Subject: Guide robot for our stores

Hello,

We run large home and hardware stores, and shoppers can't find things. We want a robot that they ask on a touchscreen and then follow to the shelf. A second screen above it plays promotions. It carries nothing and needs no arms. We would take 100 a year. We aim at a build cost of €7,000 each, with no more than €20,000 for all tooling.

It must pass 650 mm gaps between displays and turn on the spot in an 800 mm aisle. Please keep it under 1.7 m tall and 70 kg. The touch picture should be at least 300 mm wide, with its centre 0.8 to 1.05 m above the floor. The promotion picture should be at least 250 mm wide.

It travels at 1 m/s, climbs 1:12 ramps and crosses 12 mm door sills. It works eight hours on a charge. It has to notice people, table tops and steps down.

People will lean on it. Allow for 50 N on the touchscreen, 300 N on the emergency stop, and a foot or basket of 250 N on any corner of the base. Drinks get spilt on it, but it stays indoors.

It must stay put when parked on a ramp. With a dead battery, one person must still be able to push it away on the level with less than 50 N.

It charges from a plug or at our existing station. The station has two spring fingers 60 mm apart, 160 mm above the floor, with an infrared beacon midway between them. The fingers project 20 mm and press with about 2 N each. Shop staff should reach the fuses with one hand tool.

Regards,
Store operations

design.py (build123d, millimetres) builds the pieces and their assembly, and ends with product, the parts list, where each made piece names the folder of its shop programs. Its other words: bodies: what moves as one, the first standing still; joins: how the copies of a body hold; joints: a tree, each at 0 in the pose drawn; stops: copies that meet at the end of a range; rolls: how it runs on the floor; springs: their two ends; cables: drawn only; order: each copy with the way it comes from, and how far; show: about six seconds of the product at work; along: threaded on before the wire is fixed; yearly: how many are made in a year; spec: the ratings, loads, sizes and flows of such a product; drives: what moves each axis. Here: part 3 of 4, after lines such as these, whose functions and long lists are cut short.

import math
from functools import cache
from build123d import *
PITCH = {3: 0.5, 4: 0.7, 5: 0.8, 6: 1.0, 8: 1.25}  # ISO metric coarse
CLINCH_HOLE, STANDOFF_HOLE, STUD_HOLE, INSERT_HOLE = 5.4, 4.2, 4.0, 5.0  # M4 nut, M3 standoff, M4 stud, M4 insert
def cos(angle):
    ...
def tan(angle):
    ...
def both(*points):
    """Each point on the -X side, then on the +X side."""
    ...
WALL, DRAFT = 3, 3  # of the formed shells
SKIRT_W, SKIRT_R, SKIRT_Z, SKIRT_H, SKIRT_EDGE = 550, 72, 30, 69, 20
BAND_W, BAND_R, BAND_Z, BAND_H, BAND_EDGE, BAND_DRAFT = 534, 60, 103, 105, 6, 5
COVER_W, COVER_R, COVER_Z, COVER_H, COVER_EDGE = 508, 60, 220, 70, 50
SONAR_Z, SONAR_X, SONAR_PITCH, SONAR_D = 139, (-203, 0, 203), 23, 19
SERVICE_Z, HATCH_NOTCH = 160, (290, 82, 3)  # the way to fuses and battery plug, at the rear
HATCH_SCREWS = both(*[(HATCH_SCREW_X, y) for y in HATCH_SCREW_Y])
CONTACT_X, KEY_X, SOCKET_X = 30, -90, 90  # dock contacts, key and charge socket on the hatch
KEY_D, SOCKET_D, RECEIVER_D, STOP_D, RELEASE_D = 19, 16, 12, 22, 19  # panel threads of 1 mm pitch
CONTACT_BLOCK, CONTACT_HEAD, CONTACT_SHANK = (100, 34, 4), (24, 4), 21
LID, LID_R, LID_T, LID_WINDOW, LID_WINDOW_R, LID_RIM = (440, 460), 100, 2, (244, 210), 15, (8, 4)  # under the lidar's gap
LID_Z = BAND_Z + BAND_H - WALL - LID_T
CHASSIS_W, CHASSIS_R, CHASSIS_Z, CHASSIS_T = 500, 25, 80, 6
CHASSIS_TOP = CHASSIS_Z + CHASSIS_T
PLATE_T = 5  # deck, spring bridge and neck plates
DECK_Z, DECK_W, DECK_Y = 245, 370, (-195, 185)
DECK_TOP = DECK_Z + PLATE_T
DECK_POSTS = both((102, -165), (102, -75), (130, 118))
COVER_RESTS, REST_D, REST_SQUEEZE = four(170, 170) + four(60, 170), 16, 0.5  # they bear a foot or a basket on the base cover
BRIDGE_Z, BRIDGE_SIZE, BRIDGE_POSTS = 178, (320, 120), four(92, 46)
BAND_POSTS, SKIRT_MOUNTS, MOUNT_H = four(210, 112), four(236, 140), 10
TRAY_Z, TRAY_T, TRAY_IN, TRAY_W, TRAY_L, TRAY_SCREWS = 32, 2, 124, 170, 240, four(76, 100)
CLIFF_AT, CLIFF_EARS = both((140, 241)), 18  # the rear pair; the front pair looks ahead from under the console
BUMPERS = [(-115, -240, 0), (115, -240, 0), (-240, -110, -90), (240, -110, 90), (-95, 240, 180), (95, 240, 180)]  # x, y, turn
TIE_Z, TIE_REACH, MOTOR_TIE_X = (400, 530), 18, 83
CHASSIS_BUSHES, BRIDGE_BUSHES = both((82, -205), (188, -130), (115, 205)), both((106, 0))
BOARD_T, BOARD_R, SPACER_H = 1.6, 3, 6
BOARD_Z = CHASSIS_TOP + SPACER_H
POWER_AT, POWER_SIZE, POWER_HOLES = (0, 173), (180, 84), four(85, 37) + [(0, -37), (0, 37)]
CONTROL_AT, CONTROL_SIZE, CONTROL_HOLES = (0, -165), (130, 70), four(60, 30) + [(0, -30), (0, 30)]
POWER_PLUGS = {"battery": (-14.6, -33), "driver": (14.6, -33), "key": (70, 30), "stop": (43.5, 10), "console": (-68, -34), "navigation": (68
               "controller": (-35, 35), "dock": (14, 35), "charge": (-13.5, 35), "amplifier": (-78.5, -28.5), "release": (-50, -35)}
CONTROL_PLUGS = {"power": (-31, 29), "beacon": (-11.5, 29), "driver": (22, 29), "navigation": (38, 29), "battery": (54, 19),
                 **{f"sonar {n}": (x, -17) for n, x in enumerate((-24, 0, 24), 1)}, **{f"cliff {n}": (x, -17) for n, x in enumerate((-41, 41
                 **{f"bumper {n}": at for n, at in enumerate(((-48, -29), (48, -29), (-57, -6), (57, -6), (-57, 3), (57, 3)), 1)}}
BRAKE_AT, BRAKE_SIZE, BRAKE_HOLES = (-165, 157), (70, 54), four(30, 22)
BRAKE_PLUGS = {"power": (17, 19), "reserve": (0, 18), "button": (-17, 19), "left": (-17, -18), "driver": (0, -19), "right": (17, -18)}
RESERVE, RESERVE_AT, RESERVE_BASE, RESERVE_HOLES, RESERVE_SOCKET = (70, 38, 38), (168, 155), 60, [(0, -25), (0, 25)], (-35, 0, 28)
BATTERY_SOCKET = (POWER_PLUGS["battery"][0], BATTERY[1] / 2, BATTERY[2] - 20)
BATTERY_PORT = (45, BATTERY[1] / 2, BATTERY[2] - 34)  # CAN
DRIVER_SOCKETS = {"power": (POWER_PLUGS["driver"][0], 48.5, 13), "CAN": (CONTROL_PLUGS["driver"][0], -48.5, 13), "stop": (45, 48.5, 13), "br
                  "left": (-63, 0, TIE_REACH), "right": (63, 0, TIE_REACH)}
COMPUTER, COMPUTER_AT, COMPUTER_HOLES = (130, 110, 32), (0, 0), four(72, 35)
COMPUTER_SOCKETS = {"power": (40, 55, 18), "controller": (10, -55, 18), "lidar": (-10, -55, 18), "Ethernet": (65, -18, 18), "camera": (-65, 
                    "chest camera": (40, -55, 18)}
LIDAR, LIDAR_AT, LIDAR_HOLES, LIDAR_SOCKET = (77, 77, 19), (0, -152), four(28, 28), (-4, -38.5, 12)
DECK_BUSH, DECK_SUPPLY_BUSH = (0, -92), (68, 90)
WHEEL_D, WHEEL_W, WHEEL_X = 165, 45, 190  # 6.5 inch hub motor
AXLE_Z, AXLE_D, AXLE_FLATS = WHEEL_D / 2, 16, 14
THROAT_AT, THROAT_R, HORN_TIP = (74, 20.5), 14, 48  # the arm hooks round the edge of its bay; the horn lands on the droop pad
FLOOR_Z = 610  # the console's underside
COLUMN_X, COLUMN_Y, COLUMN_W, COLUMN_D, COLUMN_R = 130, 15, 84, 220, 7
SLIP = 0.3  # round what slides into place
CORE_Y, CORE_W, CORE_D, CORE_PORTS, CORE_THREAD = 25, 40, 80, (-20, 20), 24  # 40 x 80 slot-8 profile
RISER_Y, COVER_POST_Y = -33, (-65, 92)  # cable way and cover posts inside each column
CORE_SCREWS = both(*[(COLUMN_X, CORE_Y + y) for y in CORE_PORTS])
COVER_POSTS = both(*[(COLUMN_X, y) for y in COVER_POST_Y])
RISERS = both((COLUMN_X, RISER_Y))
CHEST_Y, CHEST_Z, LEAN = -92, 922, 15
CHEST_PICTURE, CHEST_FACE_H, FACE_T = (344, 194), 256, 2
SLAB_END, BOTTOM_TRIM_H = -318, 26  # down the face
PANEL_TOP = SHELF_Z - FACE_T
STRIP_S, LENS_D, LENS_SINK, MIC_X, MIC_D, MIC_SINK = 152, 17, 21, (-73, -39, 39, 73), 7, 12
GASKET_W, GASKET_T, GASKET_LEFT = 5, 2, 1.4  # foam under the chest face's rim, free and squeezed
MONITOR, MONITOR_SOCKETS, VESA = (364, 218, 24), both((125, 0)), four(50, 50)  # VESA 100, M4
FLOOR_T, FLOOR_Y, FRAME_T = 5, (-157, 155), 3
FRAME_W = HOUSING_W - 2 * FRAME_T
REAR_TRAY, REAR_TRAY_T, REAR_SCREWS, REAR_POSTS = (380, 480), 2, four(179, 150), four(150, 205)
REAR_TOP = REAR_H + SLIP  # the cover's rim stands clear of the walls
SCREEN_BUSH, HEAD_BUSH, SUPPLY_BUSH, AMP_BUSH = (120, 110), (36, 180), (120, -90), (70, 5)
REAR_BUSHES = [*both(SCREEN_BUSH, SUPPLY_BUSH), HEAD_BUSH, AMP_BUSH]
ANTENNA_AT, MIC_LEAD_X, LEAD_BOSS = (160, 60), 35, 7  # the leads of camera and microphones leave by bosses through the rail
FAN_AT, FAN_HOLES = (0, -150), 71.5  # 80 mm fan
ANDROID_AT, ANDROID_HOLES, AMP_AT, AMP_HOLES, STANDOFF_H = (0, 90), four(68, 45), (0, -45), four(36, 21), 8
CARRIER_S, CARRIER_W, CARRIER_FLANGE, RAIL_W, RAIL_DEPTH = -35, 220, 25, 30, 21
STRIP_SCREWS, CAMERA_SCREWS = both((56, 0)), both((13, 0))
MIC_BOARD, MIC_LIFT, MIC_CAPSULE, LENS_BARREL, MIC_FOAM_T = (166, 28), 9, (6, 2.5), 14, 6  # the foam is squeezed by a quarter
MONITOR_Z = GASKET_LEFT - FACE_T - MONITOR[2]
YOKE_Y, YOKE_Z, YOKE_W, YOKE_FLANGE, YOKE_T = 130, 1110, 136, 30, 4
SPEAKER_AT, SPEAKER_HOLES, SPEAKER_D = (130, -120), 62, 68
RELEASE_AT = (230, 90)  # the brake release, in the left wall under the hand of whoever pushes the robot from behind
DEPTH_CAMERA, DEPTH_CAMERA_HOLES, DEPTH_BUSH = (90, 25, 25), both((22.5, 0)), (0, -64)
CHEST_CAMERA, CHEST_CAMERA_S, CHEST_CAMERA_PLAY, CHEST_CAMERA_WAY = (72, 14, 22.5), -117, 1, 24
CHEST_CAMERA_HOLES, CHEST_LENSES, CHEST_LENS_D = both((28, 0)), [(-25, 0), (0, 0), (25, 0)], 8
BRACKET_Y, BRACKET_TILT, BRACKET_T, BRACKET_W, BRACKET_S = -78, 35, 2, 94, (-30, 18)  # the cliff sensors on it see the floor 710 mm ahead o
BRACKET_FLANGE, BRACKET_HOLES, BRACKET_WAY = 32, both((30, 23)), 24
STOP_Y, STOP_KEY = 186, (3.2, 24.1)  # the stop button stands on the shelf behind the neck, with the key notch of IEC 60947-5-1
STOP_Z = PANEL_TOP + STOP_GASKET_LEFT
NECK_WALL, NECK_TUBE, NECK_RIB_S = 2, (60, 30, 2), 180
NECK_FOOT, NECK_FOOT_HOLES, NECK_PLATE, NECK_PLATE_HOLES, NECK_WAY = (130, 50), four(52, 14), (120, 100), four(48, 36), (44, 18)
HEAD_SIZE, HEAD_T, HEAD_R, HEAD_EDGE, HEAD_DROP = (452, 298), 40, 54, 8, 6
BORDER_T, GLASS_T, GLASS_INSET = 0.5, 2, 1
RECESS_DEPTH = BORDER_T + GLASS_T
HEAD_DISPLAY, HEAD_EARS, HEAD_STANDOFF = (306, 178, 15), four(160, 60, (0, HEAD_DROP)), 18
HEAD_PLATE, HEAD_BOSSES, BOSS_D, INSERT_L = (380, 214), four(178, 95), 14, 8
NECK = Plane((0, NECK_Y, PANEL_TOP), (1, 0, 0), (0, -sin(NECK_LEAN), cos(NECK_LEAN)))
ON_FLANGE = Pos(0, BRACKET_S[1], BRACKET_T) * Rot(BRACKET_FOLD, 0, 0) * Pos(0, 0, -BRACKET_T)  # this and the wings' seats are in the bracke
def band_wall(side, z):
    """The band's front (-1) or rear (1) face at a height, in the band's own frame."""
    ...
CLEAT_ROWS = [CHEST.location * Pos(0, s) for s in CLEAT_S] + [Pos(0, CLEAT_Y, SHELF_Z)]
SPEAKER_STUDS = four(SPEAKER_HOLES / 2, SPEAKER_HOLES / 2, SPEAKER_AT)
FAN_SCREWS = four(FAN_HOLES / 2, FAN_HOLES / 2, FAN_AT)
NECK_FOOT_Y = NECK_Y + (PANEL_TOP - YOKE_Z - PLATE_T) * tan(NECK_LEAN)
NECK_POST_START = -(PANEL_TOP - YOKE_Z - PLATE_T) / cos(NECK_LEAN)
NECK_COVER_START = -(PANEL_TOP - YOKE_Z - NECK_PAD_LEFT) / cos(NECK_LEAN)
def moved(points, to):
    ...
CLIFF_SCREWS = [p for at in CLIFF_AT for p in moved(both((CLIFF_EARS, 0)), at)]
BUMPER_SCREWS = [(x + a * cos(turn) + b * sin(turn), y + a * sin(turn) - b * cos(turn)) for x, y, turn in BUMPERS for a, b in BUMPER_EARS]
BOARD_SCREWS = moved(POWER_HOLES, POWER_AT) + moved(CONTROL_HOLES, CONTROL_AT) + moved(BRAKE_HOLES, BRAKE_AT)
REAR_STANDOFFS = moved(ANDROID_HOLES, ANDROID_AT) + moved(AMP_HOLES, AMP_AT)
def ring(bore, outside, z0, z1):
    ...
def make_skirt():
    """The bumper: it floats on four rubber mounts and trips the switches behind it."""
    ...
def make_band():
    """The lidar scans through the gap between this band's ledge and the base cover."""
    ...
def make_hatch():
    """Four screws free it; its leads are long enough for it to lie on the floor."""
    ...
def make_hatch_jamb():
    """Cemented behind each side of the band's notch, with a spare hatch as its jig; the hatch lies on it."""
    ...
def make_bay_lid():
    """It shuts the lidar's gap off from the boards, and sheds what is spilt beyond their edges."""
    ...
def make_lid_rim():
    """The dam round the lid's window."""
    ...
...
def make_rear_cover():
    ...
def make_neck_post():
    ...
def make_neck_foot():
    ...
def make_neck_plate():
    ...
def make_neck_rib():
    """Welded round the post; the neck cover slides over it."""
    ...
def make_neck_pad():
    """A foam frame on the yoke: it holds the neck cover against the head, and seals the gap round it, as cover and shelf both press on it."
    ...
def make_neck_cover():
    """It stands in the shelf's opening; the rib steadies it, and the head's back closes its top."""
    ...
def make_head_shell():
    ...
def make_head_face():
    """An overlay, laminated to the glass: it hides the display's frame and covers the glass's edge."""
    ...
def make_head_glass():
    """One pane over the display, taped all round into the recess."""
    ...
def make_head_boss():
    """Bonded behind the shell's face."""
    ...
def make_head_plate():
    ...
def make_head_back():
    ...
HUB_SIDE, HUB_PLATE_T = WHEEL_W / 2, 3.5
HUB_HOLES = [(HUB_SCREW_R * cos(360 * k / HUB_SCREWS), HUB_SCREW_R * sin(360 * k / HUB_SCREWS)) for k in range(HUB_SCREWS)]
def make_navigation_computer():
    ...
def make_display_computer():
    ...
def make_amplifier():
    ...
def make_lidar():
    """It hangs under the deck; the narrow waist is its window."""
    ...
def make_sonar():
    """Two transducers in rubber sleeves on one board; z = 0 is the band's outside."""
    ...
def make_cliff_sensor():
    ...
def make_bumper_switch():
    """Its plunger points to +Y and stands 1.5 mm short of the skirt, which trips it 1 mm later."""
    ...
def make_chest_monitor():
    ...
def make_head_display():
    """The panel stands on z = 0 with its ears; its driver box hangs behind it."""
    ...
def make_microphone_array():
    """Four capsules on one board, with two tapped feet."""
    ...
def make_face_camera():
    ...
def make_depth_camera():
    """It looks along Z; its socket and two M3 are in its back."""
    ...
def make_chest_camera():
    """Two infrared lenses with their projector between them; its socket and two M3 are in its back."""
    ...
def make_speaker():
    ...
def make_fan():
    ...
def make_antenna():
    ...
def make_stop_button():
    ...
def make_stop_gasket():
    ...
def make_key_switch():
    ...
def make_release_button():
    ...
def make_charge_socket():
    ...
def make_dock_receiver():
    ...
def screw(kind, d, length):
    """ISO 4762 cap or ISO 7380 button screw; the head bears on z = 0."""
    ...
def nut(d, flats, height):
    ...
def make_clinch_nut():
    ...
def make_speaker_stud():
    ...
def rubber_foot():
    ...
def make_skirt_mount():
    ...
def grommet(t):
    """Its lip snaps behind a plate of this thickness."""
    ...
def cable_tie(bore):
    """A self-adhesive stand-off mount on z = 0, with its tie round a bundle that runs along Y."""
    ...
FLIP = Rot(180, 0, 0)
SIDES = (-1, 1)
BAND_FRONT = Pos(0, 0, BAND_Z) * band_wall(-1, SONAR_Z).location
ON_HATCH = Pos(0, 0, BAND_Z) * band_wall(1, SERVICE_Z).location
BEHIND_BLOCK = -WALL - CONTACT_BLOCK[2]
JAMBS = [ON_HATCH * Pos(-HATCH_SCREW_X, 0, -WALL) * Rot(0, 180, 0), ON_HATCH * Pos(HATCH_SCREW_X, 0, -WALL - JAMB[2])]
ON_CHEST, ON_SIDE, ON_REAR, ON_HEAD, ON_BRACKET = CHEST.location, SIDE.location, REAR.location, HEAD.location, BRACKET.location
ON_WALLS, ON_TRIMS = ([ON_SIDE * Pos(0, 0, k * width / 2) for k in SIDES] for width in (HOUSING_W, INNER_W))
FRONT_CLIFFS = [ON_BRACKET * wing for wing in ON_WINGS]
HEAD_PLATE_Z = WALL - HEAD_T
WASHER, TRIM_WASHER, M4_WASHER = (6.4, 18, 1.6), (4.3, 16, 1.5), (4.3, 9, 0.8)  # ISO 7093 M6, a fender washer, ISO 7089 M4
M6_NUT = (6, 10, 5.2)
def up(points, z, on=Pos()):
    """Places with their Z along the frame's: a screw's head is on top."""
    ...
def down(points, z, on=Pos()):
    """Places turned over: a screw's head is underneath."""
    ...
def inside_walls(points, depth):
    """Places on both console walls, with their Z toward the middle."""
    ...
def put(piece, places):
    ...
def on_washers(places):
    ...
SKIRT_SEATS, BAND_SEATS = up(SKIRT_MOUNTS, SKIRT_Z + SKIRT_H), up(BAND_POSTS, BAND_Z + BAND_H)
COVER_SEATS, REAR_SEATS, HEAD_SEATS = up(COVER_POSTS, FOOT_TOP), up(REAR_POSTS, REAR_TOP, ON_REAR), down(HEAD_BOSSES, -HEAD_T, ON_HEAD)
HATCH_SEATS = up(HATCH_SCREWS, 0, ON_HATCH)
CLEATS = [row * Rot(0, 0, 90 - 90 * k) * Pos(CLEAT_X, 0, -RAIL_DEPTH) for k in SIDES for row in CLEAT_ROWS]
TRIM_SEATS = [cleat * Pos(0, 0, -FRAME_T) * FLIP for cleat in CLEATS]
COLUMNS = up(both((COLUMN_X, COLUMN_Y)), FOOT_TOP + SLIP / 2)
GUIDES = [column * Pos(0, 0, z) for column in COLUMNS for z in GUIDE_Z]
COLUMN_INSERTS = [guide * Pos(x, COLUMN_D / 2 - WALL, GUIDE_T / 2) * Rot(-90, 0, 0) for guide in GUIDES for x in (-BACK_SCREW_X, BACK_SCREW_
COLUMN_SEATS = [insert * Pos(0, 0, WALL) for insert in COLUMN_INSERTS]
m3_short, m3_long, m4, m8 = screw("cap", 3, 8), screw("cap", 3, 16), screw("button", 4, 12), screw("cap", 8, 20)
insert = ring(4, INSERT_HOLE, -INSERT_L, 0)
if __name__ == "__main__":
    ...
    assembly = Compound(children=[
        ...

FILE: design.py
        *put(screw("cap", 3, 12), up(BOARD_SCREWS, BOARD_Z + BOARD_T)),  # Board screw
        *put(make_cliff_sensor(), FRONT_CLIFFS + down(CLIFF_AT, CHASSIS_Z)),  # Cliff sensor
        *put(m3_short, [ON_BRACKET * tap * Pos(0, 0, 2) for tap in WING_TAPS] + down(CLIFF_SCREWS, CHASSIS_Z - 2)),  # Cliff screw
        *put(make_bumper_switch(), [Pos(x, y, CHASSIS_Z) * Rot(0, 0, turn) * FLIP for x, y, turn in BUMPERS]),  # Bumper switch
        *put(m3_long, down(BUMPER_SCREWS, CHASSIS_Z - 10)),  # Bumper screw
        *put(make_skirt_mount(), up(SKIRT_MOUNTS, CHASSIS_TOP)),  # Skirt mount
        Pos(0, 0, SKIRT_Z) * make_skirt(),  # Skirt-1
        *put(screw("button", 4, 8), on_washers(SKIRT_SEATS)),  # Skirt screw
        *put(make_band_post(), up(BAND_POSTS, CHASSIS_TOP)),  # Band post
        Pos(0, 0, LID_Z) * make_bay_lid(),  # Bay lid-1
        Pos(0, 0, LID_Z + LID_T) * make_lid_rim(),  # Lid rim-1
        Pos(0, 0, BAND_Z) * make_band(),  # Band-1
        *put(m4, down(BAND_POSTS, CHASSIS_Z) + on_washers(BAND_SEATS)),  # Band screw
        *put(make_sonar(), up([(x, 0) for x in SONAR_X], 0, BAND_FRONT)),  # Sonar
        *put(make_hatch_jamb(), JAMBS),  # Hatch jamb
        *put(insert, up(HATCH_SCREWS, -WALL, ON_HATCH)),  # Hatch insert
        ON_HATCH * Pos(0, 0, -WALL) * make_hatch(),  # Hatch-1
        *put(m4, on_washers(HATCH_SEATS)),  # Hatch screw
        ON_HATCH * Pos(0, 0, BEHIND_BLOCK) * make_contact_block(),  # Contact block-1
        *put(make_dock_contact(), up(both((CONTACT_X, 0)), 0, ON_HATCH)),  # Dock contact
        *put(ring(*WASHER[:2], 0, WASHER[2]), down(both((CONTACT_X, 0)), BEHIND_BLOCK, ON_HATCH)),  # Contact washer
        *put(nut(*M6_NUT), [p for n in (0, 1) for p in down(both((CONTACT_X, 0)), BEHIND_BLOCK - WASHER[2] - n * M6_NUT[2], ON_HATCH)]),  # Contact nut
        ON_HATCH * make_dock_receiver(),  # Dock receiver-1
        ON_HATCH * Pos(0, 0, BEHIND_BLOCK) * FLIP * nut(RECEIVER_D, 17, 4),  # Receiver nut-1
        ON_HATCH * Pos(KEY_X, 0) * make_key_switch(),  # Key switch-1
        ON_HATCH * Pos(KEY_X, 0, -WALL) * FLIP * nut(KEY_D, 23, 3),  # Key nut-1
        ON_HATCH * Pos(SOCKET_X, 0) * make_charge_socket(),  # Charge socket-1
        ON_HATCH * Pos(SOCKET_X, 0, -WALL) * FLIP * nut(SOCKET_D, 20, 3),  # Socket nut-1
        *put(make_deck_post(), up(DECK_POSTS, CHASSIS_TOP)),  # Deck post
        Pos(0, 0, DECK_Z) * make_deck(),  # Deck-1
        *put(m8, down(DECK_POSTS, CHASSIS_Z) + up(DECK_POSTS, DECK_TOP)),  # Deck screw
        Pos(*LIDAR_AT, DECK_Z) * FLIP * make_lidar(),  # Lidar-1
        *put(screw("cap", 3, 10), up(moved(LIDAR_HOLES, LIDAR_AT), DECK_TOP)),  # Lidar screw
        Pos(*COMPUTER_AT, DECK_TOP) * make_navigation_computer(),  # Navigation computer-1
        *put(make_cover_post(), up(COVER_POSTS, DECK_TOP)),  # Cover post
        *put(make_cover_rest(), down(COVER_RESTS, DECK_TOP)),  # Cover rest
        *put(rubber_foot(), down(COVER_RESTS, DECK_TOP + REST_L)),  # Rest pad
        *put(m4, down(COVER_RESTS, DECK_Z)),  # Rest screw
        *put(make_rear_post(), up(REAR_POSTS, REAR_TRAY_T, ON_REAR)),  # Rear post
        Pos(0, 0, COVER_Z) * make_base_cover(),  # Base cover-1
        *put(m4, down(COVER_POSTS, DECK_Z) + on_washers(COVER_SEATS) + down(REAR_POSTS, 0, ON_REAR) + on_washers(REAR_SEATS)),  # Cover screw
        *put(make_column_core(), up(both((COLUMN_X, CORE_Y)), DECK_TOP)),  # Column core
        *put(screw("cap", 8, 25), down(CORE_SCREWS, DECK_Z) + up(CORE_SCREWS, FLOOR_Z + FLOOR_T)),  # Core screw
        *put(make_column_cover(), COLUMNS),  # Column cover

        *put(make_column_guide(), GUIDES),  # Column guide
        *put(insert, COLUMN_INSERTS),  # Column insert
        *put(make_column_back(), [column * Plane.XZ.offset(-COLUMN_D / 2).location for column in COLUMNS]),  # Column back
        *put(make_column_tongue(), [guide * Pos(0, COLUMN_D / 2 - WALL) for guide in GUIDES]),  # Column tongue
        *put(m4, on_washers(COLUMN_SEATS)),  # Column screw
        *put(cable_tie(15), [Pos(x, y, z) * Rot(90, 0, 0) for x, y in both((COLUMN_X, CORE_Y - CORE_D / 2)) for z in TIE_Z]),  # Column tie
        Pos(0, 0, FLOOR_Z) * make_console_floor(),  # Console floor-1
        ON_WALLS[0] * make_left_wall(),  # Left wall-1
        ON_WALLS[1] * make_right_wall(),  # Right wall-1
        ON_CHEST * Pos(0, CARRIER_S, MONITOR_Z) * make_screen_carrier(),  # Screen carrier-1
        ON_CHEST * Pos(0, STRIP_S, -RAIL_DEPTH - FRAME_T) * make_sensor_rail(),  # Sensor rail-1
        *put(make_cleat_rail(), [row * Pos(0, 0, -RAIL_DEPTH - FRAME_T) for row in CLEAT_ROWS[::2]]),  # Cleat rail
        Pos(0, YOKE_Y, YOKE_Z) * make_neck_yoke(),  # Neck yoke-1
        Pos(0, STOP_Y, YOKE_Z) * make_stop_seat(),  # Stop seat-1
        *put(make_clinch_nut(), down(REAR_SCREWS, -FRAME_T, ON_REAR) + down(FAN_SCREWS, 0, ON_REAR)),  # Clinch nut
        *put(make_speaker_stud(), inside_walls(SPEAKER_STUDS, 0)),  # Speaker stud
        *put(make_speaker(), inside_walls([SPEAKER_AT], FRAME_T)),  # Speaker
        *put(nut(4, 7, 3.2), inside_walls(SPEAKER_STUDS, FRAME_T + 2)),  # Speaker nut
        ON_WALLS[0] * Pos(*RELEASE_AT) * FLIP * make_release_button(),  # Release button-1
        ON_WALLS[0] * Pos(*RELEASE_AT, FRAME_T) * nut(RELEASE_D, 23, 3),  # Release nut-1
        ON_BRACKET * make_sensor_bracket(),  # Sensor bracket-1
        *put(screw("button", 4, 8), up(BRACKET_HOLES, 0, ON_BRACKET * ON_FLANGE)),  # Bracket screw
        ON_BRACKET * make_depth_camera(),  # Depth camera-1
        *put(screw("cap", 3, 6), down(DEPTH_CAMERA_HOLES, -BRACKET_T, ON_BRACKET)),  # Depth camera screw
        ON_CHEST * Pos(0, STRIP_S, -RAIL_DEPTH) * make_face_camera(),  # Face camera-1
        ON_CHEST * Pos(0, STRIP_S, -RAIL_DEPTH) * make_microphone_array(),  # Microphone array-1
        ON_CHEST * Pos(0, STRIP_S, MIC_LIFT + BOARD_T - RAIL_DEPTH) * make_sensor_gasket(),  # Sensor gasket-1
        *put(m3_short, down(moved(STRIP_SCREWS + CAMERA_SCREWS, (0, STRIP_S)), -RAIL_DEPTH - FRAME_T, ON_CHEST)),  # Strip screw
        Pos(0, CHEST_Y, CHEST_Z) * make_console_panel(),  # Console panel-1
        ON_TRIMS[0] * make_left_trim(),  # Left trim-1
        ON_TRIMS[1] * make_right_trim(),  # Right trim-1
        ON_CHEST * Pos(0, SLAB_END + BOTTOM_TRIM_H) * Rot(-90, 0, 0) * make_bottom_trim(),  # Bottom trim-1
        *put(make_panel_cleat(), CLEATS),  # Panel cleat
        *put(insert, [cleat * FLIP for cleat in CLEATS]),  # Cleat insert
        *put(ring(*TRIM_WASHER[:2], 0, TRIM_WASHER[2]), TRIM_SEATS),  # Trim washer
        *put(m4, [seat * Pos(0, 0, TRIM_WASHER[2]) for seat in TRIM_SEATS]),  # Trim screw
        ON_CHEST * Pos(0, CHEST_CAMERA_S, MONITOR_Z) * make_chest_camera(),  # Chest camera-1
        *put(m3_short, down(CHEST_CAMERA_SCREWS, MONITOR_Z - FRAME_T, ON_CHEST)),  # Chest camera screw
        ON_CHEST * Pos(0, 0, MONITOR_Z) * make_chest_monitor(),  # Chest monitor-1
        *put(screw("button", 4, 10), down(VESA, MONITOR_Z - FRAME_T, ON_CHEST)),  # Monitor screw
        ON_CHEST * Pos(0, 0, GASKET_LEFT - FACE_T) * make_chest_face(),  # Chest face-1
        ON_CHEST * Pos(0, 0, GASKET_LEFT - FACE_T - GASKET_T) * make_screen_gasket(),  # Screen gasket-1
        Pos(0, STOP_Y, PANEL_TOP) * make_stop_gasket(),  # Stop gasket-1
        Pos(0, STOP_Y, STOP_Z) * make_stop_button(),  # Stop button-1
        Pos(0, STOP_Y, YOKE_Z) * FLIP * nut(STOP_D, 27, 5),  # Stop nut-1
        ON_REAR * make_board_tray(),  # Board tray-1
        *put(screw("button", 4, 8), up(REAR_SCREWS, REAR_TRAY_T, ON_REAR)),  # Board tray screw
        *put(ring(3, STANDOFF_HOLE, 0, STANDOFF_H), up(REAR_STANDOFFS, 0, ON_REAR)),  # Tray standoff
        ON_REAR * Pos(*ANDROID_AT, STANDOFF_H) * make_display_computer(),  # Display computer-1
        ON_REAR * Pos(*AMP_AT, STANDOFF_H) * make_amplifier(),  # Amplifier-1
        *put(screw("cap", 3, 6), up(REAR_STANDOFFS, STANDOFF_H + BOARD_T, ON_REAR) + up(HEAD_EARS, HEAD_PLATE_Z + HEAD_STANDOFF + 1.5, ON_HEAD)),  # Module screw
        ON_REAR * Pos(*FAN_AT, REAR_TRAY_T) * make_fan(),  # Fan-1
        *put(screw("cap", 4, 30), up(FAN_SCREWS, REAR_TRAY_T + 25, ON_REAR)),  # Fan screw
        ON_REAR * Pos(0, 0, SLIP) * make_rear_cover(),  # Rear cover-1
        *put(make_antenna(), down(both(ANTENNA_AT), REAR_TOP - WALL, ON_REAR)),  # Antenna
        Pos(0, NECK_FOOT_Y, YOKE_Z) * make_neck_pad(),  # Neck pad-1
        Pos(0, NECK_FOOT_Y, YOKE_Z) * make_neck_foot(),  # Neck foot-1
        NECK.location * Pos(0, 0, NECK_POST_START) * make_neck_post(),  # Neck post-1
        NECK.location * Pos(0, 0, NECK_RIB_S) * make_neck_rib(),  # Neck rib-1
        ON_HEAD * Pos(0, 0, HEAD_PLATE_Z - PLATE_T) * make_neck_plate(),  # Neck plate-1
        NECK.location * Pos(0, 0, NECK_COVER_START) * make_neck_cover(),  # Neck cover-1
        *put(screw("button", 5, 10), down(moved(NECK_FOOT_HOLES, (0, NECK_FOOT_Y)), YOKE_Z - YOKE_T) + up(NECK_PLATE_HOLES, HEAD_PLATE_Z + FRAME_T, ON_HEAD)),  # Neck screw
        ON_HEAD * Pos(0, 0, -HEAD_T) * make_head_back(),  # Head back-1
        ON_HEAD * Pos(0, 0, HEAD_PLATE_Z) * make_head_plate(),  # Head plate-1
        *put(ring(3, STANDOFF_HOLE, 0, HEAD_STANDOFF), up(HEAD_EARS, HEAD_PLATE_Z, ON_HEAD)),  # Head standoff
        ON_HEAD * Pos(0, HEAD_DROP, HEAD_PLATE_Z + HEAD_STANDOFF) * make_head_display(),  # Head display-1
        ON_HEAD * Pos(0, 0, -HEAD_T) * make_head_shell(),  # Head shell-1
        *put(make_head_boss(), down(HEAD_BOSSES, HEAD_PLATE_Z + FRAME_T, ON_HEAD)),  # Head boss
        *put(insert, down(HEAD_BOSSES, HEAD_PLATE_Z + FRAME_T, ON_HEAD)),  # Head insert
        *put(m4, on_washers(HEAD_SEATS)),  # Head screw
        *put(ring(*M4_WASHER[:2], 0, M4_WASHER[2]), SKIRT_SEATS + BAND_SEATS + COVER_SEATS + COLUMN_SEATS + HEAD_SEATS + REAR_SEATS + HATCH_SEATS),  # Shell washer
        ON_HEAD * Pos(0, 0, -BORDER_T) * make_head_face(),  # Head face-1
        ON_HEAD * Pos(0, 0, -RECESS_DEPTH) * make_head_glass(),  # Head glass-1
        *put(grommet(CHASSIS_T), up(CHASSIS_BUSHES, CHASSIS_TOP)),  # Chassis grommet
        *put(grommet(PLATE_T), up(BRIDGE_BUSHES, BRIDGE_Z + PLATE_T) + up([*RISERS, DECK_BUSH, DECK_SUPPLY_BUSH], DECK_TOP) + up([*RISERS, DEPTH_BUSH], FLOOR_Z + FLOOR_T)),  # Plate grommet
        *put(grommet(REAR_TRAY_T), up(REAR_BUSHES, REAR_TRAY_T, ON_REAR)),  # Tray grommet
        *put(cable_tie(6), [place * Rot(0, 0, 90) for place in up(both((MOTOR_TIE_X, 0)), BRIDGE_Z + PLATE_T)]),  # Motor tie
    ])


# ================================================================ product
WHITE, RED, BLACK = "#e9e7df paint", "#d00a18 paint", "black plastic"
HUB_MOTOR = "6.5 inch hub motor 24 V 150 W, brushless, with Hall sensors, 4096-count encoder and 4 N m spring-applied brake"
CASTOR = "63 mm swivel castor with ball race, 15 mm offset, 30 kg"
STEEL, ALLOY, SHEET_ALLOY = "mild steel S235", "aluminium 6061-T6", "aluminium 5052-H32"
SIDE_NAMES = ("left", "right")
UP, DOWN, AHEAD, BACK, LEFT, RIGHT = (0, 0, 1), (0, 0, -1), (0, -1, 0), (0, 1, 0), (-1, 0, 0), (1, 0, 0)


def made(material, finish, *names):
    return {name: {"folder": name.lower().replace(" ", "_"), "material": material, "finish": finish} for name in names}


def bought(name, finish, grams, material=None, threads=()):
    return {"bought": name, "finish": finish, "grams": grams, **({"material": material} if material else {}), **({"threads": list(threads)} if threads else {})}


def standard(name, *pieces):
    return {piece: {"bought": name} for piece in pieces}


def thread(d, z0, z1, at=((0, 0),), male=False):
    return [{"male": male, "d": d, "pitch": PITCH.get(d, 1), "from": [x, y, z0], "to": [x, y, z1]} for x, y in at]


def each(name, first, last=None):
    """Copies 1 to first, or first to last."""
    return [f"{name}-{k}" for k in (range(first, last + 1) if last else range(1, first + 1))]


def step(copies, way=UP, travel=60):
    return {"put": [copies] if isinstance(copies, str) else copies, "from": list(way), "travel": travel}


def group(name, *steps):
    return {"group": name, "steps": list(steps)}


def first(*copies):
    return {"put": list(copies)}


def joined(copies, to, how):
    return [[copy, to, how] for copy in copies]


HUB_FIXED = ("Hub stator", "Hub winding", "Hub encoder", "Hub brake")
HUB_TURNING = ("Hub drum", "Hub magnets", "Hub brake disc", "Hub side plate", "Hub inner bearing", "Hub outer bearing", "Hub seal", "Tyre")
OUTWARD, HATCH_OUT = (LEFT, RIGHT), band_wall(1, SERVICE_Z).z_dir
CROSS_MEMBERS = ["Screen carrier-1", "Sensor rail-1", *each("Cleat rail", 2), "Neck yoke-1"]
BEHIND_CLEATS = [-Plane(cleat).z_dir for cleat in CLEATS]


def drive_steps(n):
    """Swing arm n goes up through its bay and forward into its block. Its motor comes with its side plate's screws already in"""
    out, inward = OUTWARD[n - 1], OUTWARD[2 - n]
    return [group(f"block {n}", first(f"Pivot block-{n}"), step(each("Block dowel", 2 * n - 1, 2 * n), UP, 15)), step(f"@block {n}", DOWN), step(each("Block screw", 4 * n - 3, 4 * n)),
            group(f"arm {n}", first(f"Swing arm-{n}"), step(f"Pivot bush-{2 * n - 1}", LEFT, 15), step(f"Pivot bush-{2 * n}", RIGHT, 15)),
            {"put": [f"@arm {n}"], "path": [(0, THROAT_AT[0] - HORN_TIP + 2, 0), (0, 0, -120)]}, step(f"Pivot pin-{n}", out, 70), step(f"Pin clip-{n}", DOWN, 30),
            group(f"motor {n}", first(*[f"{name}-{n}" for name in HUB_FIXED + HUB_TURNING]), step(each("Hub screw", 6 * n - 5, 6 * n), inward, 15)),
            step(f"@motor {n}", DOWN, 190), step(f"Axle cap-{n}", DOWN, 80), step(each("Cap screw", 4 * n - 3, 4 * n), DOWN, 40)]


def column_steps(n):
    """Cover n goes on from the front and its back from the rear, with the console in place."""
    low, high = 2 * n - 1, 2 * n
    return [*[group(f"guide {k}", first(f"Column guide-{k}"), step(each("Column insert", 2 * k - 1, 2 * k), BACK, 15)) for k in (low, high)],
            group(f"column {n}", first(f"Column cover-{n}"), step(f"@guide {low}", DOWN, 30), step(f"@guide {high}", UP, 30)), step(f"@column {n}", AHEAD, 330),
            group(f"back {n}", first(f"Column back-{n}"), step(each("Column tongue", low, high), AHEAD, 20)), step(f"@back {n}", BACK, 100)]


# ---------------------------------------------------------------- harness
def cable(d, *corners, colour="black", rides_on=None):
    """A lead through these corners, with round bends; its first two bends may ride on a moving body."""
    points = [Vector(corner) for corner in corners]
    legs = [b - a for a, b in zip(points, points[1:])]
    room = [leg.length * (0.98 if k in (0, len(legs) - 1) else 0.49) for k, leg in enumerate(legs)]
    ways = [leg.normalized() for leg in legs]
    through = [(points[0], ways[0])]
    for k, corner in enumerate(points[1:-1]):
        reach = min(5 * d * tan(ways[k].get_angle(ways[k + 1]) / 2), *room[k:k + 2])
        through += [(corner - ways[k] * reach, ways[k]), (corner + ways[k + 1] * reach, ways[k + 1])]
    through.append((points[-1], ways[-1]))
    return {"d": d, "finish": f"{colour} rubber",
            "through": [[rides_on if rides_on and k < 5 else "frame", [round(v, 2) for v in at], [round(v, 4) for v in way]] for k, (at, way) in enumerate(through)]}


def on(place, *corners):
    return [(place * Pos(corner)).position for corner in corners]


def out_of(board, plug, z, aside=0):
    """Straight up from a socket of one of the three boards, to this height."""
    at, plugs = {"power": (POWER_AT, POWER_PLUGS), "controller": (CONTROL_AT, CONTROL_PLUGS), "brake": (BRAKE_AT, BRAKE_PLUGS)}[board]
    x, y = moved([plugs[plug]], at)[0]
    return [(x + aside, y, BOARD_Z + BOARD_T), (x + aside, y, z)]


def into(board, plug, z):
    return out_of(board, plug, z)[::-1]


def riser(side, aside, low, high=FLOOR_Z + 50):
    """Up a column, through the deck's and the console floor's grommets."""
    return [(side * (COLUMN_X + aside[0]), RISER_Y + aside[1], z) for z in (low, high)]


def through_bush(bush, aside, high):
    """From under the chassis up through one of its grommets."""
    x, y = moved([aside], CHASSIS_BUSHES[bush])[0]
    return [(x, y, CHASSIS_Z - 12), (x, y, high)]


def through_tray(side, bush, aside, inside=45):
    """From the console's inside out through a grommet of the board tray, to the height of the sockets."""
    return on(ON_REAR, *[(side * (bush[0] + aside[0]), bush[1] + aside[1], z) for z in (-inside, TRAY_SOCKET_Z)])


AT_DRIVER = {name: Vector(at) + (0, 0, BRIDGE_Z + PLATE_T) for name, at in DRIVER_SOCKETS.items()}
AT_COMPUTER = {name: Vector(at) + (*COMPUTER_AT, DECK_TOP) for name, at in COMPUTER_SOCKETS.items()}
AT_BATTERY = Vector(BATTERY_SOCKET) + (0, -4, TRAY_Z + TRAY_T)
AT_LIDAR, = on(Pos(*LIDAR_AT, DECK_Z) * FLIP, LIDAR_SOCKET)
AT_RESERVE = Vector(RESERVE_SOCKET) + (*RESERVE_AT, CHASSIS_TOP)
AT_RELEASE, = on(ON_WALLS[0], (*RELEASE_AT, 32))
BRAKE_LEAD_Z, BRAKE_LANE_Y = LID_Z - 7, 130
AT_BATTERY_PORT = Vector(BATTERY_PORT) + (0, -4, TRAY_Z + TRAY_T)
LANE_X, SENSOR_LANE_X, WINDOW_Y = 71, 78, DECK_SUPPLY_BUSH[1]  # along the battery's sides, and up through the lid's window
UNDER_LID, UNDER_DECK, OVER_DECK, SENSOR_LEAD_Z = LID_Z - 13, DECK_Z - 21, AT_COMPUTER["power"].Z, CHASSIS_Z - 7
TRAY_SOCKET_Z, ANDROID_SIDE, ANDROID_TOP, ANDROID_FOOT = 16, 72, ANDROID_AT[1] + 49, ANDROID_AT[1] - 49
HEAD_SOCKET = (HEAD_DROP + 27, HEAD_PLATE_Z + HEAD_STANDOFF - 4)
DRIP_LOOP = 145  # down the neck's axis from the shelf


def motor_lead(k, side):
    """Out of the hollow axle and through a free loop that takes up the suspension's travel."""
    x, end = k * BRIDGE_BUSHES[1][0], AT_DRIVER[side]
    return cable(6, (k * (WHEEL_X - 8), 0, AXLE_Z), (x - 5 * k, 0, AXLE_Z), (x - 5 * k, 0, 120), (x + 4 * k, 75, 120), (x + 4 * k, 75, 158), (x, 0, 158), (x, 0, end.Z), end, rides_on=f"{side} arm")


def reserve_lead(k, colour):
    start, z = AT_RESERVE + (0, 0, k), 179 - k
    return cable(1.8, start, start + (-22 - k, 0, 0), (100 - k, 176, z), *out_of("brake", "reserve", z, 1.5 * k)[::-1], colour=colour)


def brake_tail(k, side, z):
    """The brake's pair leaves the hub's lead at the driver's plug, for the brake board."""
    plug, end = AT_DRIVER[side] + (0, 5, 0), into("brake", side, z)
    x = plug.X + 22 * k
    return cable(3, plug, (x, plug.Y, plug.Z), (x, 72, BRAKE_LEAD_Z), (x, 105, z), (x, BRAKE_LANE_Y, z), (-120, BRAKE_LANE_Y, z), *end, colour="orange")


def through_lid(plug, top=UNDER_DECK):
    """From a socket of the power board forward under the bay lid, and up through its window."""
    foot, knee = out_of("power", plug, UNDER_LID)
    return [foot, knee, (knee[0], WINDOW_Y, UNDER_LID), (knee[0], WINDOW_Y, top)]


def hatch_lead(d, plug, x, depth, aside=0):
    """From the power board to a part of the hatch, with a loop of slack."""
    foot, knee = out_of("power", plug, 128, aside)
    return cable(d, foot, knee, (-0.8 * x, 160, knee[2]), (-0.9 * x, 160, 174), *on(ON_HATCH, (x, 0, -60), (x, 0, -depth)))


def rear_lead(k, start, aside, z, plug):
    """From a sensor at the chassis' rear edge up through a grommet and forward along the battery."""
    x, y, _ = start
    end = into("controller", plug, z)
    return cable(3, start, (x, y - 10, SENSOR_LEAD_Z), *through_bush(2 if k < 0 else 5, (k * aside, 0), z), (k * SENSOR_LANE_X, 100, z), (k * SENSOR_LANE_X, end[0][1], z), *end, colour="grey")


def front_cliff_lead(k, sensor, plug):
    """From the sensor bracket into the console, and down a column."""
    over, under, bush = FLOOR_Z + 42, UNDER_DECK + 5, (3.5 * k, DEPTH_BUSH[1] - 5)
    return cable(3, *on(sensor, (0, 6.5, 7), (0, 20, 7), (0, 20, -22)), (*bush, FLOOR_Z - 22), (*bush, over), *riser(k, (-4.6 * k, -3), over, under),
                 (75 * k, -85, under), (75 * k, -85, 170), *into("controller", plug, 170), colour="grey")


def to_stop_button(x, depth):
    return [(x, 110, 830), (x, STOP_Y, 1010), (x, STOP_Y, STOP_Z - depth), (STOP_D / 2 - 1, STOP_Y, STOP_Z - depth)]


def screen_lead(d, k, aside, *far):
    """From the display computer's side through the upper grommets to a part of the chest."""
    return cable(d, *on(ON_REAR, (k * ANDROID_SIDE, SCREEN_BUSH[1] + aside, TRAY_SOCKET_Z)), *through_tray(k, SCREEN_BUSH, (0, aside))[::-1], *on(ON_CHEST, *far))


def head_lead(d, x):
    """From the display computer's top through a drip loop, which hangs lower than the tray's grommet, and up the neck post to the head display."""
    aside, (low,) = HEAD_BUSH[0] - x, on(NECK.location, (x, 0, -DRIP_LOOP))
    return cable(d, *on(ON_REAR, (aside, ANDROID_TOP, TRAY_SOCKET_Z)), *through_tray(1, HEAD_BUSH, (-x, 0), 30)[::-1], (-aside, low.Y + 25, low.Z), low,
                 *on(NECK.location, (x, 0, -72)), *on(ON_HEAD, (x, HEAD_SOCKET[0] - 13, HEAD_SOCKET[1]), (x, *HEAD_SOCKET)))


# Rails
#   25.6 V, 30 A: battery, XT60 lead of 2 x 4 mm2, 30 A fuse on the power board. Dock contacts and charge socket feed it through diodes and 7.5 A.
#   25.6 V, 24 A at peak: that rail through the motor relay, XT60 lead of 2 x 4 mm2 to the motor driver. The controller first charges the driver's
#     capacitors through 10 ohm, and reads their voltage: it closes the relay at 90%, and locks the drives out if the voltage stays after opening.
#   25.6 V, 5 A: that rail through the key switch; it feeds the relay's coil, the three converters and, through 3 A, the amplifier up the left column.
#   12 V, 2.5 A: up the left column to the display computer, which feeds both screens, the fan and its USB ports.
#   12 V, 1.8 A: to the navigation computer, which feeds the lidar and both depth cameras by USB.
#   5 V, 0.5 A: through 1 A to the controller, which feeds sonars, cliff sensors, bumper switches and dock receiver.
#   On the power board only the two 12 V sockets are alike. On the controller, like sockets have like pins: 5 V is on JST XH only, CAN on 3-pin PH, serial on 4-pin PH.
# Motors, encoders and Hall sensors: one lead from each axle to the driver's left and right channel, 15 A each.
# Brakes, 0.3 A each: their pairs go on to the brake board, where diodes feed each from the driver's brake output or from the release button.
#   They grip whenever the driver is dead and the button is let go. The button's feed comes from the battery through 2 A of its own, ahead of the
#   main fuse, the key and the stop button; with the battery flat, pulled or that fuse blown, it comes from the reserve pack, for two hours in all.
#   So the robot can always be pushed, by 20 N, with the drives dead; the diodes keep that feed out of the driver. The button's lead takes the left column.
#   The brakes' pairs end in JST XA plugs and the reserve's lead in a JST JWPF; no other socket of the robot is of these series.
# Stop button: two loops down the right column. One opens the driver's stop input, which brakes at once; the other feeds the motor relay's coil,
#   whose capacitor lets it drop 0.6 s later. The controller reads that loop, can drop the relay too, and restarts only on a command.
# Charging: the controller reads the dock contacts' voltage. A bridge to the charge plug's third pin holds the motor relay off, and is read through 2.2 kilohm.
# Sonars, cliff sensors, bumper switches, dock receiver: a lead each to the controller. Controller: CAN to driver and battery, serial to the navigation computer.
# Lidar, depth camera (left column), chest camera (right column): USB to the navigation computer, which has Ethernet up the right column to the display computer.
# Face camera, microphones, touch, both screens, fan, antennas, amplifier: a lead each to the display computer. Speakers: to the amplifier.
CABLES = [
    cable(7, AT_BATTERY, *into("power", "battery", AT_BATTERY.Z), colour="red"),
    cable(7, *out_of("power", "driver", AT_DRIVER["power"].Z), AT_DRIVER["power"], colour="red"),
    *[motor_lead(k, side) for k, side in zip(SIDES, SIDE_NAMES)],
    *[brake_tail(k, side, z) for k, side, z in zip(SIDES, SIDE_NAMES, (185, 166))],
    cable(3, AT_DRIVER["brakes"], AT_DRIVER["brakes"] + (0, 25, 0), (-45, 98, 180), (-165, 98, 176), *into("brake", "driver", 176), colour="orange"),
    cable(3, *out_of("power", "release", 150), *into("brake", "power", 150), colour="red"),
    *[reserve_lead(k, colour) for k, colour in zip(SIDES, ("black", "red"))],
    hatch_lead(4, "key", KEY_X, 32), hatch_lead(4, "charge", SOCKET_X, 22),
    *[hatch_lead(3, "dock", k * CONTACT_X, CONTACT_SHANK, -2.5 * k) for k in SIDES],
    cable(3, *on(ON_HATCH, (0, 0, -26), (0, 0, -50)), (0, 190, 190), (-10, 150, 190), (-50, 150, 188), (-56, 132, 141), (-LANE_X, 122, 141), (-LANE_X, -136, 141),
          *into("controller", "beacon", 141), colour="grey"),
    cable(5, *out_of("power", "controller", 120), (-LANE_X - 2, 180, 120), (-LANE_X - 2, -136, 120), *into("controller", "power", 120), colour="grey"),
    cable(3, AT_BATTERY_PORT, AT_BATTERY_PORT + (0, 14, 0), (LANE_X, 130, AT_BATTERY_PORT.Z), (LANE_X, -130, AT_BATTERY_PORT.Z), *into("controller", "battery", AT_BATTERY_PORT.Z), colour="grey"),
    cable(4, *out_of("controller", "driver", AT_DRIVER["CAN"].Z), AT_DRIVER["CAN"], colour="grey"),
    cable(4, *out_of("controller", "navigation", 186), *[(4, DECK_BUSH[1], z) for z in (186, OVER_DECK)], AT_COMPUTER["controller"], colour="grey"),
    cable(3.5, AT_LIDAR, *[(AT_LIDAR.X, DECK_BUSH[1], z) for z in (AT_LIDAR.Z, OVER_DECK)], AT_COMPUTER["lidar"]),
    cable(4, *through_lid("navigation", OVER_DECK), (AT_COMPUTER["power"].X, WINDOW_Y, OVER_DECK), AT_COMPUTER["power"]),
    # the sonars' leads are long enough for the band to be lifted
    *[cable(3, *on(BAND_FRONT, (x, 0, -22), (x, 0, -42), (x, 55, -42)), *into("controller", f"sonar {n}", 190), colour="grey") for n, x in enumerate(SONAR_X, 1)],
    *[rear_lead(k, (x, y - 6.5, SENSOR_LEAD_Z), 4, 127, f"cliff {n}") for n, k, (x, y) in zip((3, 4), SIDES, CLIFF_AT)],
    *[rear_lead(k, (x, y - 8, SENSOR_LEAD_Z), -4, 134, f"bumper {n}") for n, k, (x, y, _) in zip((5, 6), SIDES, BUMPERS[4:])],
    *[cable(3, (x, y + 8, SENSOR_LEAD_Z), (x, y + 16, SENSOR_LEAD_Z + 2), *through_bush(bush, (0, -4), 110), *into("controller", f"bumper {n}", 110), colour="grey")
      for n, (x, y, _), bush in zip((1, 2), BUMPERS, (0, 3))],
    *[cable(3, (x - 8 * k, y, SENSOR_LEAD_Z), *through_bush(bush, (0, 0), 110), (85 * k, -142, 110), *into("controller", f"bumper {n}", 110), colour="grey")
      for n, (x, y, _), bush, k in zip((3, 4), BUMPERS[2:], (1, 4), SIDES)],
    # up the columns
    cable(5, *through_lid("console"), (-68, -10, UNDER_DECK), *riser(-1, (-2.5, 2), UNDER_DECK), *through_tray(1, SUPPLY_BUSH, (3, -1)),
          *on(ON_REAR, (123, 70, TRAY_SOCKET_Z), (ANDROID_SIDE, 70, TRAY_SOCKET_Z)), colour="red"),
    cable(4, *through_lid("amplifier"), (-78.5, 20, UNDER_DECK), *riser(-1, (3, 2), UNDER_DECK, FLOOR_Z + 110), *through_tray(1, AMP_BUSH, (0, 0)),
          *on(ON_REAR, (10, AMP_BUSH[1], TRAY_SOCKET_Z), (10, AMP_AT[1] + 24, 14)), colour="red"),
    cable(4, AT_COMPUTER["camera"], *riser(-1, (0, -4), OVER_DECK, FLOOR_Z + 30), (*DEPTH_BUSH, FLOOR_Z + 30),
          *on(ON_BRACKET, (0, 0, (BRACKET_Y - DEPTH_BUSH[1]) / cos(BRACKET_TILT)), (0, 0, 0))),
    cable(4, AT_COMPUTER["chest camera"], AT_COMPUTER["chest camera"] + (0, -30, 0), (100, -85, OVER_DECK), *riser(1, (4.6, -3), OVER_DECK, FLOOR_Z + 170),
          *on(ON_CHEST, (0, CHEST_CAMERA_S, -85), (0, CHEST_CAMERA_S, MONITOR_Z))),

    cable(3, *out_of("brake", "button", BRAKE_LEAD_Z), (-105, 150, BRAKE_LEAD_Z), (-105, WINDOW_Y, BRAKE_LEAD_Z), (-105, WINDOW_Y, UNDER_DECK - 6),
          (-150, 10, UNDER_DECK - 6), *riser(-1, (6, 0), UNDER_DECK - 6, FLOOR_Z + 150), AT_RELEASE + (25, 0, -70), AT_RELEASE + (25, 0, 0), AT_RELEASE, colour="orange"),
    *[front_cliff_lead(k, sensor, f"cliff {n}") for n, k, sensor in zip((1, 2), SIDES, FRONT_CLIFFS)],
    cable(5, AT_COMPUTER["Ethernet"], *riser(1, (-2.5, 2), OVER_DECK), *through_tray(-1, SUPPLY_BUSH, (3, -1)),
          *on(ON_REAR, (-123, 70, TRAY_SOCKET_Z), (-ANDROID_SIDE, 70, TRAY_SOCKET_Z)), colour="blue"),
    cable(4, *through_lid("stop"), (44, 0, UNDER_DECK), *riser(1, (0, -4), UNDER_DECK, FLOOR_Z + 130), *to_stop_button(30, 36), colour="yellow"),
    cable(4, AT_DRIVER["stop"], AT_DRIVER["stop"] + (0, 30, 0), (100, 78, UNDER_DECK), (133, 40, UNDER_DECK), *riser(1, (3, 2), UNDER_DECK, FLOOR_Z + 100), *to_stop_button(60, 28), colour="yellow"),
    # in the console
    *[screen_lead(5, k, -3, (-k * MONITOR_SOCKETS[1][0], 0, -110), (-k * MONITOR_SOCKETS[1][0], 0, MONITOR_Z)) for k in SIDES],
    screen_lead(3.5, 1, 4, (0, STRIP_S, -70), (0, STRIP_S, -RAIL_DEPTH - LEAD_BOSS)),
    screen_lead(3.5, -1, 4, (MIC_LEAD_X, STRIP_S, -70), (MIC_LEAD_X, STRIP_S, -RAIL_DEPTH - LEAD_BOSS)),
    head_lead(5, -3), head_lead(3.5, 4),
    cable(4, *on(ON_REAR, (0, ANDROID_FOOT, 14), (0, 10, 20), (0, AMP_AT[1] + 24, 14))),
    cable(2.5, *on(ON_REAR, (-30, FAN_AT[1] + 40, 22), (-55, -70, 26), (-55, -5, 26), (-35, ANDROID_FOOT - 14, 14), (-35, ANDROID_FOOT, 14))),
    *[cable(3, *on(ON_REAR, (k * 39, AMP_AT[1], TRAY_SOCKET_Z), (k * 60, AMP_AT[1], TRAY_SOCKET_Z)), *through_tray(k, SUPPLY_BUSH, (-4, -1), 30)[::-1],
            *on(ON_SIDE, *[(*SPEAKER_AT, -k * x) for x in (110, FRAME_W / 2 - 36)])) for k in SIDES],
    # the antennas' leads let the rear cover stand 200 mm off, to be unplugged
    *[cable(1.5, *on(ON_REAR, (k * ANTENNA_AT[0], 15, REAR_TOP - WALL - 1), (k * 158, -60, 30), (k * 105, -60, 28), (k * 100, 90, 28), (k * 85, 90, TRAY_SOCKET_Z),
                     (k * ANDROID_SIDE, 90, TRAY_SOCKET_Z))) for k in SIDES],
]

product = {
    "name": "Retail guide kiosk robot",
    "yearly": 100,
    "pieces": {
        **made("ABS", WHITE, "Skirt", "Base cover", "Column cover", "Column back", "Console panel", "Rear cover"),
        **made("ABS", "#9c0a14 paint", "Band", "Hatch"),
        **made("ABS", RED, "Left trim", "Right trim", "Bottom trim", "Head shell", "Head back"),
        **made("ABS", "white plastic", "Head boss", "Hatch jamb", "Column guide", "Column tongue", "Panel cleat"),
        **made("acrylic", BLACK, "Chest face"),
        **made("PC", BLACK, "Head face"),
        **made("acetal (POM)", BLACK, "Contact block", "Spring guide"),
        **made("brass C360", "nickel", "Dock contact"),
        **made("foam", "black foam", "Battery pad", "Neck pad", "Sensor gasket", "Screen gasket"),
        **made(STEEL, "zinc steel", "Chassis plate", "Deck", "Spring bridge", "Battery tray", "Sensor bracket", "Ballast"),
        **made(STEEL, "dark grey paint", "Neck foot", "Neck post", "Neck rib", "Neck plate"),
        **made("free-cutting steel 11SMnPb30", "zinc steel", "Deck post", "Bridge post"),
        **made("stainless steel 303", "stainless steel", "Pivot pin"),
        **made("spring steel", "blackened steel", "Wheel spring"),
        **made(ALLOY, "aluminium", "Swing arm", "Axle cap", "Pivot block", "Band post", "Cover post", "Rear post", "Stop post", "Cover rest"),
        **made("aluminium 6063-T6", "aluminium", "Column core"),
        **made("aluminium 6063-T6", WHITE, "Neck cover"),
        **made(SHEET_ALLOY, WHITE, "Console floor", "Left wall", "Right wall", "Screen carrier", "Sensor rail", "Cleat rail", "Neck yoke", "Stop seat"),
        **made(SHEET_ALLOY, "aluminium", "Board tray", "Head plate", "Bay lid"),
        **made("FR4", "green", "Power board", "Controller board", "Brake board"),
        "Hub stator": bought(HUB_MOTOR, "steel", 900, "steel"),
        "Hub winding": bought(HUB_MOTOR, "copper", 350, "copper"),
        "Hub encoder": bought(HUB_MOTOR, "green plastic", 10),
        "Hub brake": bought(HUB_MOTOR, "blackened steel", 260, "steel"),
        "Hub brake disc": bought(HUB_MOTOR, "steel", 25, "steel"),
        "Hub magnets": bought(HUB_MOTOR, "nickel", 355),
        "Hub drum": bought(HUB_MOTOR, "aluminium", 480, "aluminium", thread(4, HUB_PLATE_T - HUB_SIDE, HUB_PLATE_T - HUB_SIDE + 9, HUB_HOLES)),
        "Hub side plate": bought(HUB_MOTOR, "aluminium", 130, "aluminium"),
        "Hub inner bearing": bought(HUB_MOTOR, "steel", 18),
        "Hub outer bearing": bought(HUB_MOTOR, "steel", 22),
        "Hub seal": bought(HUB_MOTOR, "black rubber", 3, "rubber NBR"),
        "Tyre": bought(HUB_MOTOR, "black rubber", 420, "rubber"),
        "Castor plate": bought(CASTOR, "zinc steel", 140, "steel"),
        "Castor fork": bought(CASTOR, "zinc steel", 110, "steel"),
        "Castor wheel": bought(CASTOR, "dark grey plastic", 90),
        "Battery": bought("LiFePO4 battery pack 25.6 V 20 Ah, 30 A peak, with protection board (BMS), thermistor and CAN port", "#2a62b8 plastic", 5400),
        "Reserve pack": bought("reserve battery pack 24 V 1.5 Ah, eight CR123A primary cells with PTC protection, ten years' life, in a flanged case with a keyed socket", BLACK, 190),
        "Motor driver": bought("twin hub motor servo driver 24 V, 2 x 15 A, with CAN, stop input and two brake outputs", "blackened steel", 430),
        "Navigation computer": bought("fanless navigation computer 12 V 15 W", "dark grey paint", 600),
        "Display computer": bought("Android dual-screen board 12 V 8 W with heat sink, Wi-Fi and 4G", "green plastic", 160),
        "Amplifier": bought("class D amplifier module 14 to 39 V, 2 x 20 W", "green plastic", 45),
        "Lidar": bought("360 degree lidar 5 V 2 W, 30 m", BLACK, 190, threads=thread(3, 0, 6, LIDAR_HOLES)),
        "Sonar": bought("ultrasonic range sensor 5 V, two transducers in rubber sleeves", BLACK, 14),
        "Cliff sensor": bought("infrared time-of-flight cliff sensor 5 V, 30 mm to 2 m, 100 Hz", BLACK, 5),
        "Dock receiver": bought("infrared beacon receiver 5 V, M12 barrel", BLACK, 8, threads=thread(RECEIVER_D, 0, -16, male=True)),
        "Bumper switch": bought("spring-plunger microswitch 5 V, trips at 1 mm of its 5 mm stroke", BLACK, 9),
        "Chest monitor": bought("15.6 inch open-frame touch monitor 12 V 9 W, VESA 100", "#2a6fd0 plastic", 1500, threads=thread(4, 0, 8, VESA)),
        "Head display": bought("13.3 inch display with driver board 12 V 6 W", "#a9bbb4 plastic", 750),
        "Head glass": bought("toughened cover glass 388 x 236 x 2, edges ground", "clear", 458, "glass"),
        "Microphone array": bought("linear array of four microphones, USB 5 V", BLACK, 25, threads=thread(3, 0, 7, STRIP_SCREWS)),
        "Face camera": bought("face camera module, USB 5 V", BLACK, 15, threads=thread(3, 0, 6, CAMERA_SCREWS)),
        "Depth camera": bought("depth camera, 87 x 58 degrees, 0.2 to 3 m, USB 5 V 2 W", BLACK, 75, threads=thread(3, 0, 6, DEPTH_CAMERA_HOLES)),
        "Chest camera": bought("infrared stereo depth module for use behind a cover, 87 x 58 degrees, 0.2 to 3 m, USB 5 V 2 W", BLACK, 35, threads=thread(3, 0, 6, CHEST_CAMERA_HOLES)),
        "Speaker": bought("3 inch speaker 4 ohm 20 W", BLACK, 240),
        "Fan": bought("80 mm fan 12 V 1.5 W", BLACK, 80),
        "Antenna": bought("self-adhesive Wi-Fi and 4G antenna", BLACK, 3),
        "Stop button": bought("latching emergency stop button 22 mm, IP65, for panels to 10 mm, two NC contacts 24 V 3 A", "#c01010 plastic", 55, threads=thread(STOP_D, 0, -16, male=True)),
        "Key switch": bought("key switch 19 mm 30 V 5 A", "chrome", 40, threads=thread(KEY_D, 0, -16, male=True)),
        "Release button": bought("momentary push button 19 mm 30 V 2 A, one NO contact, IP65", "stainless steel", 25, threads=thread(RELEASE_D, 0, -16, male=True)),
        "Charge socket": bought("GX16 three-pin charge socket 30 V 7 A", "chrome", 12, threads=thread(SOCKET_D, 0, -16, male=True)),
        "Stop gasket": bought("keyed panel gasket 22 x 30 x 1.5", "black rubber", 0.6, "rubber EPDM"),
        "Stop nut": bought("panel nut M22x1", BLACK, 3, threads=thread(STOP_D, 0, 5)),
        "Key nut": bought("panel nut M19x1", "chrome", 4, threads=thread(KEY_D, 0, 3)),
        "Release nut": bought("panel nut M19x1", "chrome", 4, threads=thread(RELEASE_D, 0, 3)),
        "Socket nut": bought("panel nut M16x1", "chrome", 3, threads=thread(SOCKET_D, 0, 3)),
        "Receiver nut": bought("panel nut M12x1", BLACK, 1, threads=thread(RECEIVER_D, 0, 4)),
        "Lid rim": bought("self-adhesive sealing strip 8 x 4", "black rubber", 18, "rubber EPDM"),
        "Pivot bush": bought("flanged sintered bronze bush 10 x 12 x 12", "bronze", 4, "sintered bronze"),
        "Bump stop": bought("rubber buffer 15 x 15 with M4 x 10 steel stud", "black rubber", 5, "rubber NR", thread(4, 0, 10, male=True)),
        "Skirt mount": bought("rubber bobbin mount 10 x 10, 40 Shore A, M4 stud and M4 steel insert", "black rubber", 3, "rubber NR", thread(4, 0, -CHASSIS_T, male=True) + thread(4, MOUNT_H, MOUNT_H - 5)),
        **{f"{name} grommet": bought(f"rubber grommet for a 22 mm hole in a {t} mm plate", "black rubber", 2, "rubber EPDM") for name, t in (("Chassis", CHASSIS_T), ("Plate", PLATE_T), ("Tray", REAR_TRAY_T))},
        **{f"{name} tie": bought("self-adhesive stand-off mount with cable tie", BLACK, 1.5, "PA6") for name in ("Column", "Motor")},
        "Contact washer": bought("large washer ISO 7093 M6", "zinc steel", 2.8, "steel"),
        "Trim washer": bought("fender washer 4.3 x 16 x 1.5", "zinc steel", 2.2, "steel"),
        "Board spacer": bought("nylon spacer 3.2 x 6 x 6", "white plastic", 0.2, "PA6"),
        **standard("FOOT 16x3", "Droop pad", "Rest pad"),
        **standard("ISO2338 4x12", "Block dowel"),
        **standard("DIN6799 8", "Pin clip"),
        **standard("ISO4762 M3x6", "Module screw", "Depth camera screw"),
        **standard("ISO4762 M3x8", "Cliff screw", "Strip screw", "Chest camera screw"),
        **standard("ISO4762 M3x10", "Lidar screw"),
        **standard("ISO4762 M3x12", "Board screw"),
        **standard("ISO4762 M3x16", "Bumper screw"),
        **standard("ISO4762 M4x16", "Guide screw"),
        **standard("ISO4762 M4x30", "Fan screw"),
        **standard("ISO4762 M5x8", "Tray screw"),
        **standard("ISO4762 M5x16", "Block screw"),
        **standard("ISO4762 M5x25", "Cap screw"),
        **standard("ISO4762 M6x16", "Bridge screw"),
        **standard("ISO4762 M6x40", "Ballast screw"),
        **standard("ISO4762 M8x20", "Deck screw"),
        **standard("ISO4762 M8x25", "Core screw"),
        **standard("ISO7380 M4x8", "Unit screw", "Skirt screw", "Board tray screw", "Bracket screw"),
        **standard("ISO7380 M4x10", "Hub screw", "Monitor screw"),
        **standard("ISO7380 M4x12", "Band screw", "Cover screw", "Column screw", "Head screw", "Hatch screw", "Rest screw", "Trim screw"),
        **standard("ISO7380 M5x10", "Neck screw"),
        **standard("ISO7380 M6x10", "Castor screw"),
        **standard("ISO4032 M4", "Speaker nut"),
        **standard("ISO4032 M6", "Contact nut"),
        **standard("ISO7089 M4", "Shell washer"),
        **standard("CLINCH M4", "Clinch nut"),
        **standard("STUD M4x12", "Speaker stud"),
        **standard("STANDOFF M3x8", "Tray standoff"),
        **standard("STANDOFF M3x18", "Head standoff"),
        **standard("INSERT M4x8", "Column insert", "Head insert", "Hatch insert", "Cleat insert"),
    },
    # The skirt floats 6 mm on its mounts, and switches, fan and lidar move inside; they stand still with the frame
    # Each hub bearing is one ring on the wheel, though its inner race stands with the axle
    "bodies": {
        "frame": ["Chassis plate-1"],
        **{f"{side} arm": [f"{name}-{n}" for name in ("Swing arm", "Axle cap", *HUB_FIXED)] + each("Pivot bush", 2 * n - 1, 2 * n) + each("Cap screw", 4 * n - 3, 4 * n)
           for n, side in enumerate(SIDE_NAMES, 1)},
        **{f"{side} wheel": [f"{name}-{n}" for name in HUB_TURNING] + each("Hub screw", 6 * n - 5, 6 * n) for n, side in enumerate(SIDE_NAMES, 1)},
        **{f"castor fork {n}": [f"Castor fork-{n}"] for n in range(1, 5)},
        **{f"castor wheel {n}": [f"Castor wheel-{n}"] for n in range(1, 5)},
    },
    # Machine screws have a nylon locking patch; those on plastics get 0.5 N m. The patch isn't drawn
    "joins": [
        *joined(each("Pivot bush", 2), "Swing arm-1", "press"), *joined(each("Pivot bush", 3, 4), "Swing arm-2", "press"),
        *joined(each("Block dowel", 2), "Pivot block-1", "press"), *joined(each("Block dowel", 3, 4), "Pivot block-2", "press"),
        *joined(each("Chassis grommet", 6), "Chassis plate-1", "snap"), *joined(each("Plate grommet", 2), "Spring bridge-1", "snap"),
        *joined(each("Plate grommet", 3, 6), "Deck-1", "snap"), *joined(each("Plate grommet", 7, 9), "Console floor-1", "snap"),
        *joined(each("Tray grommet", 6), "Board tray-1", "snap"),
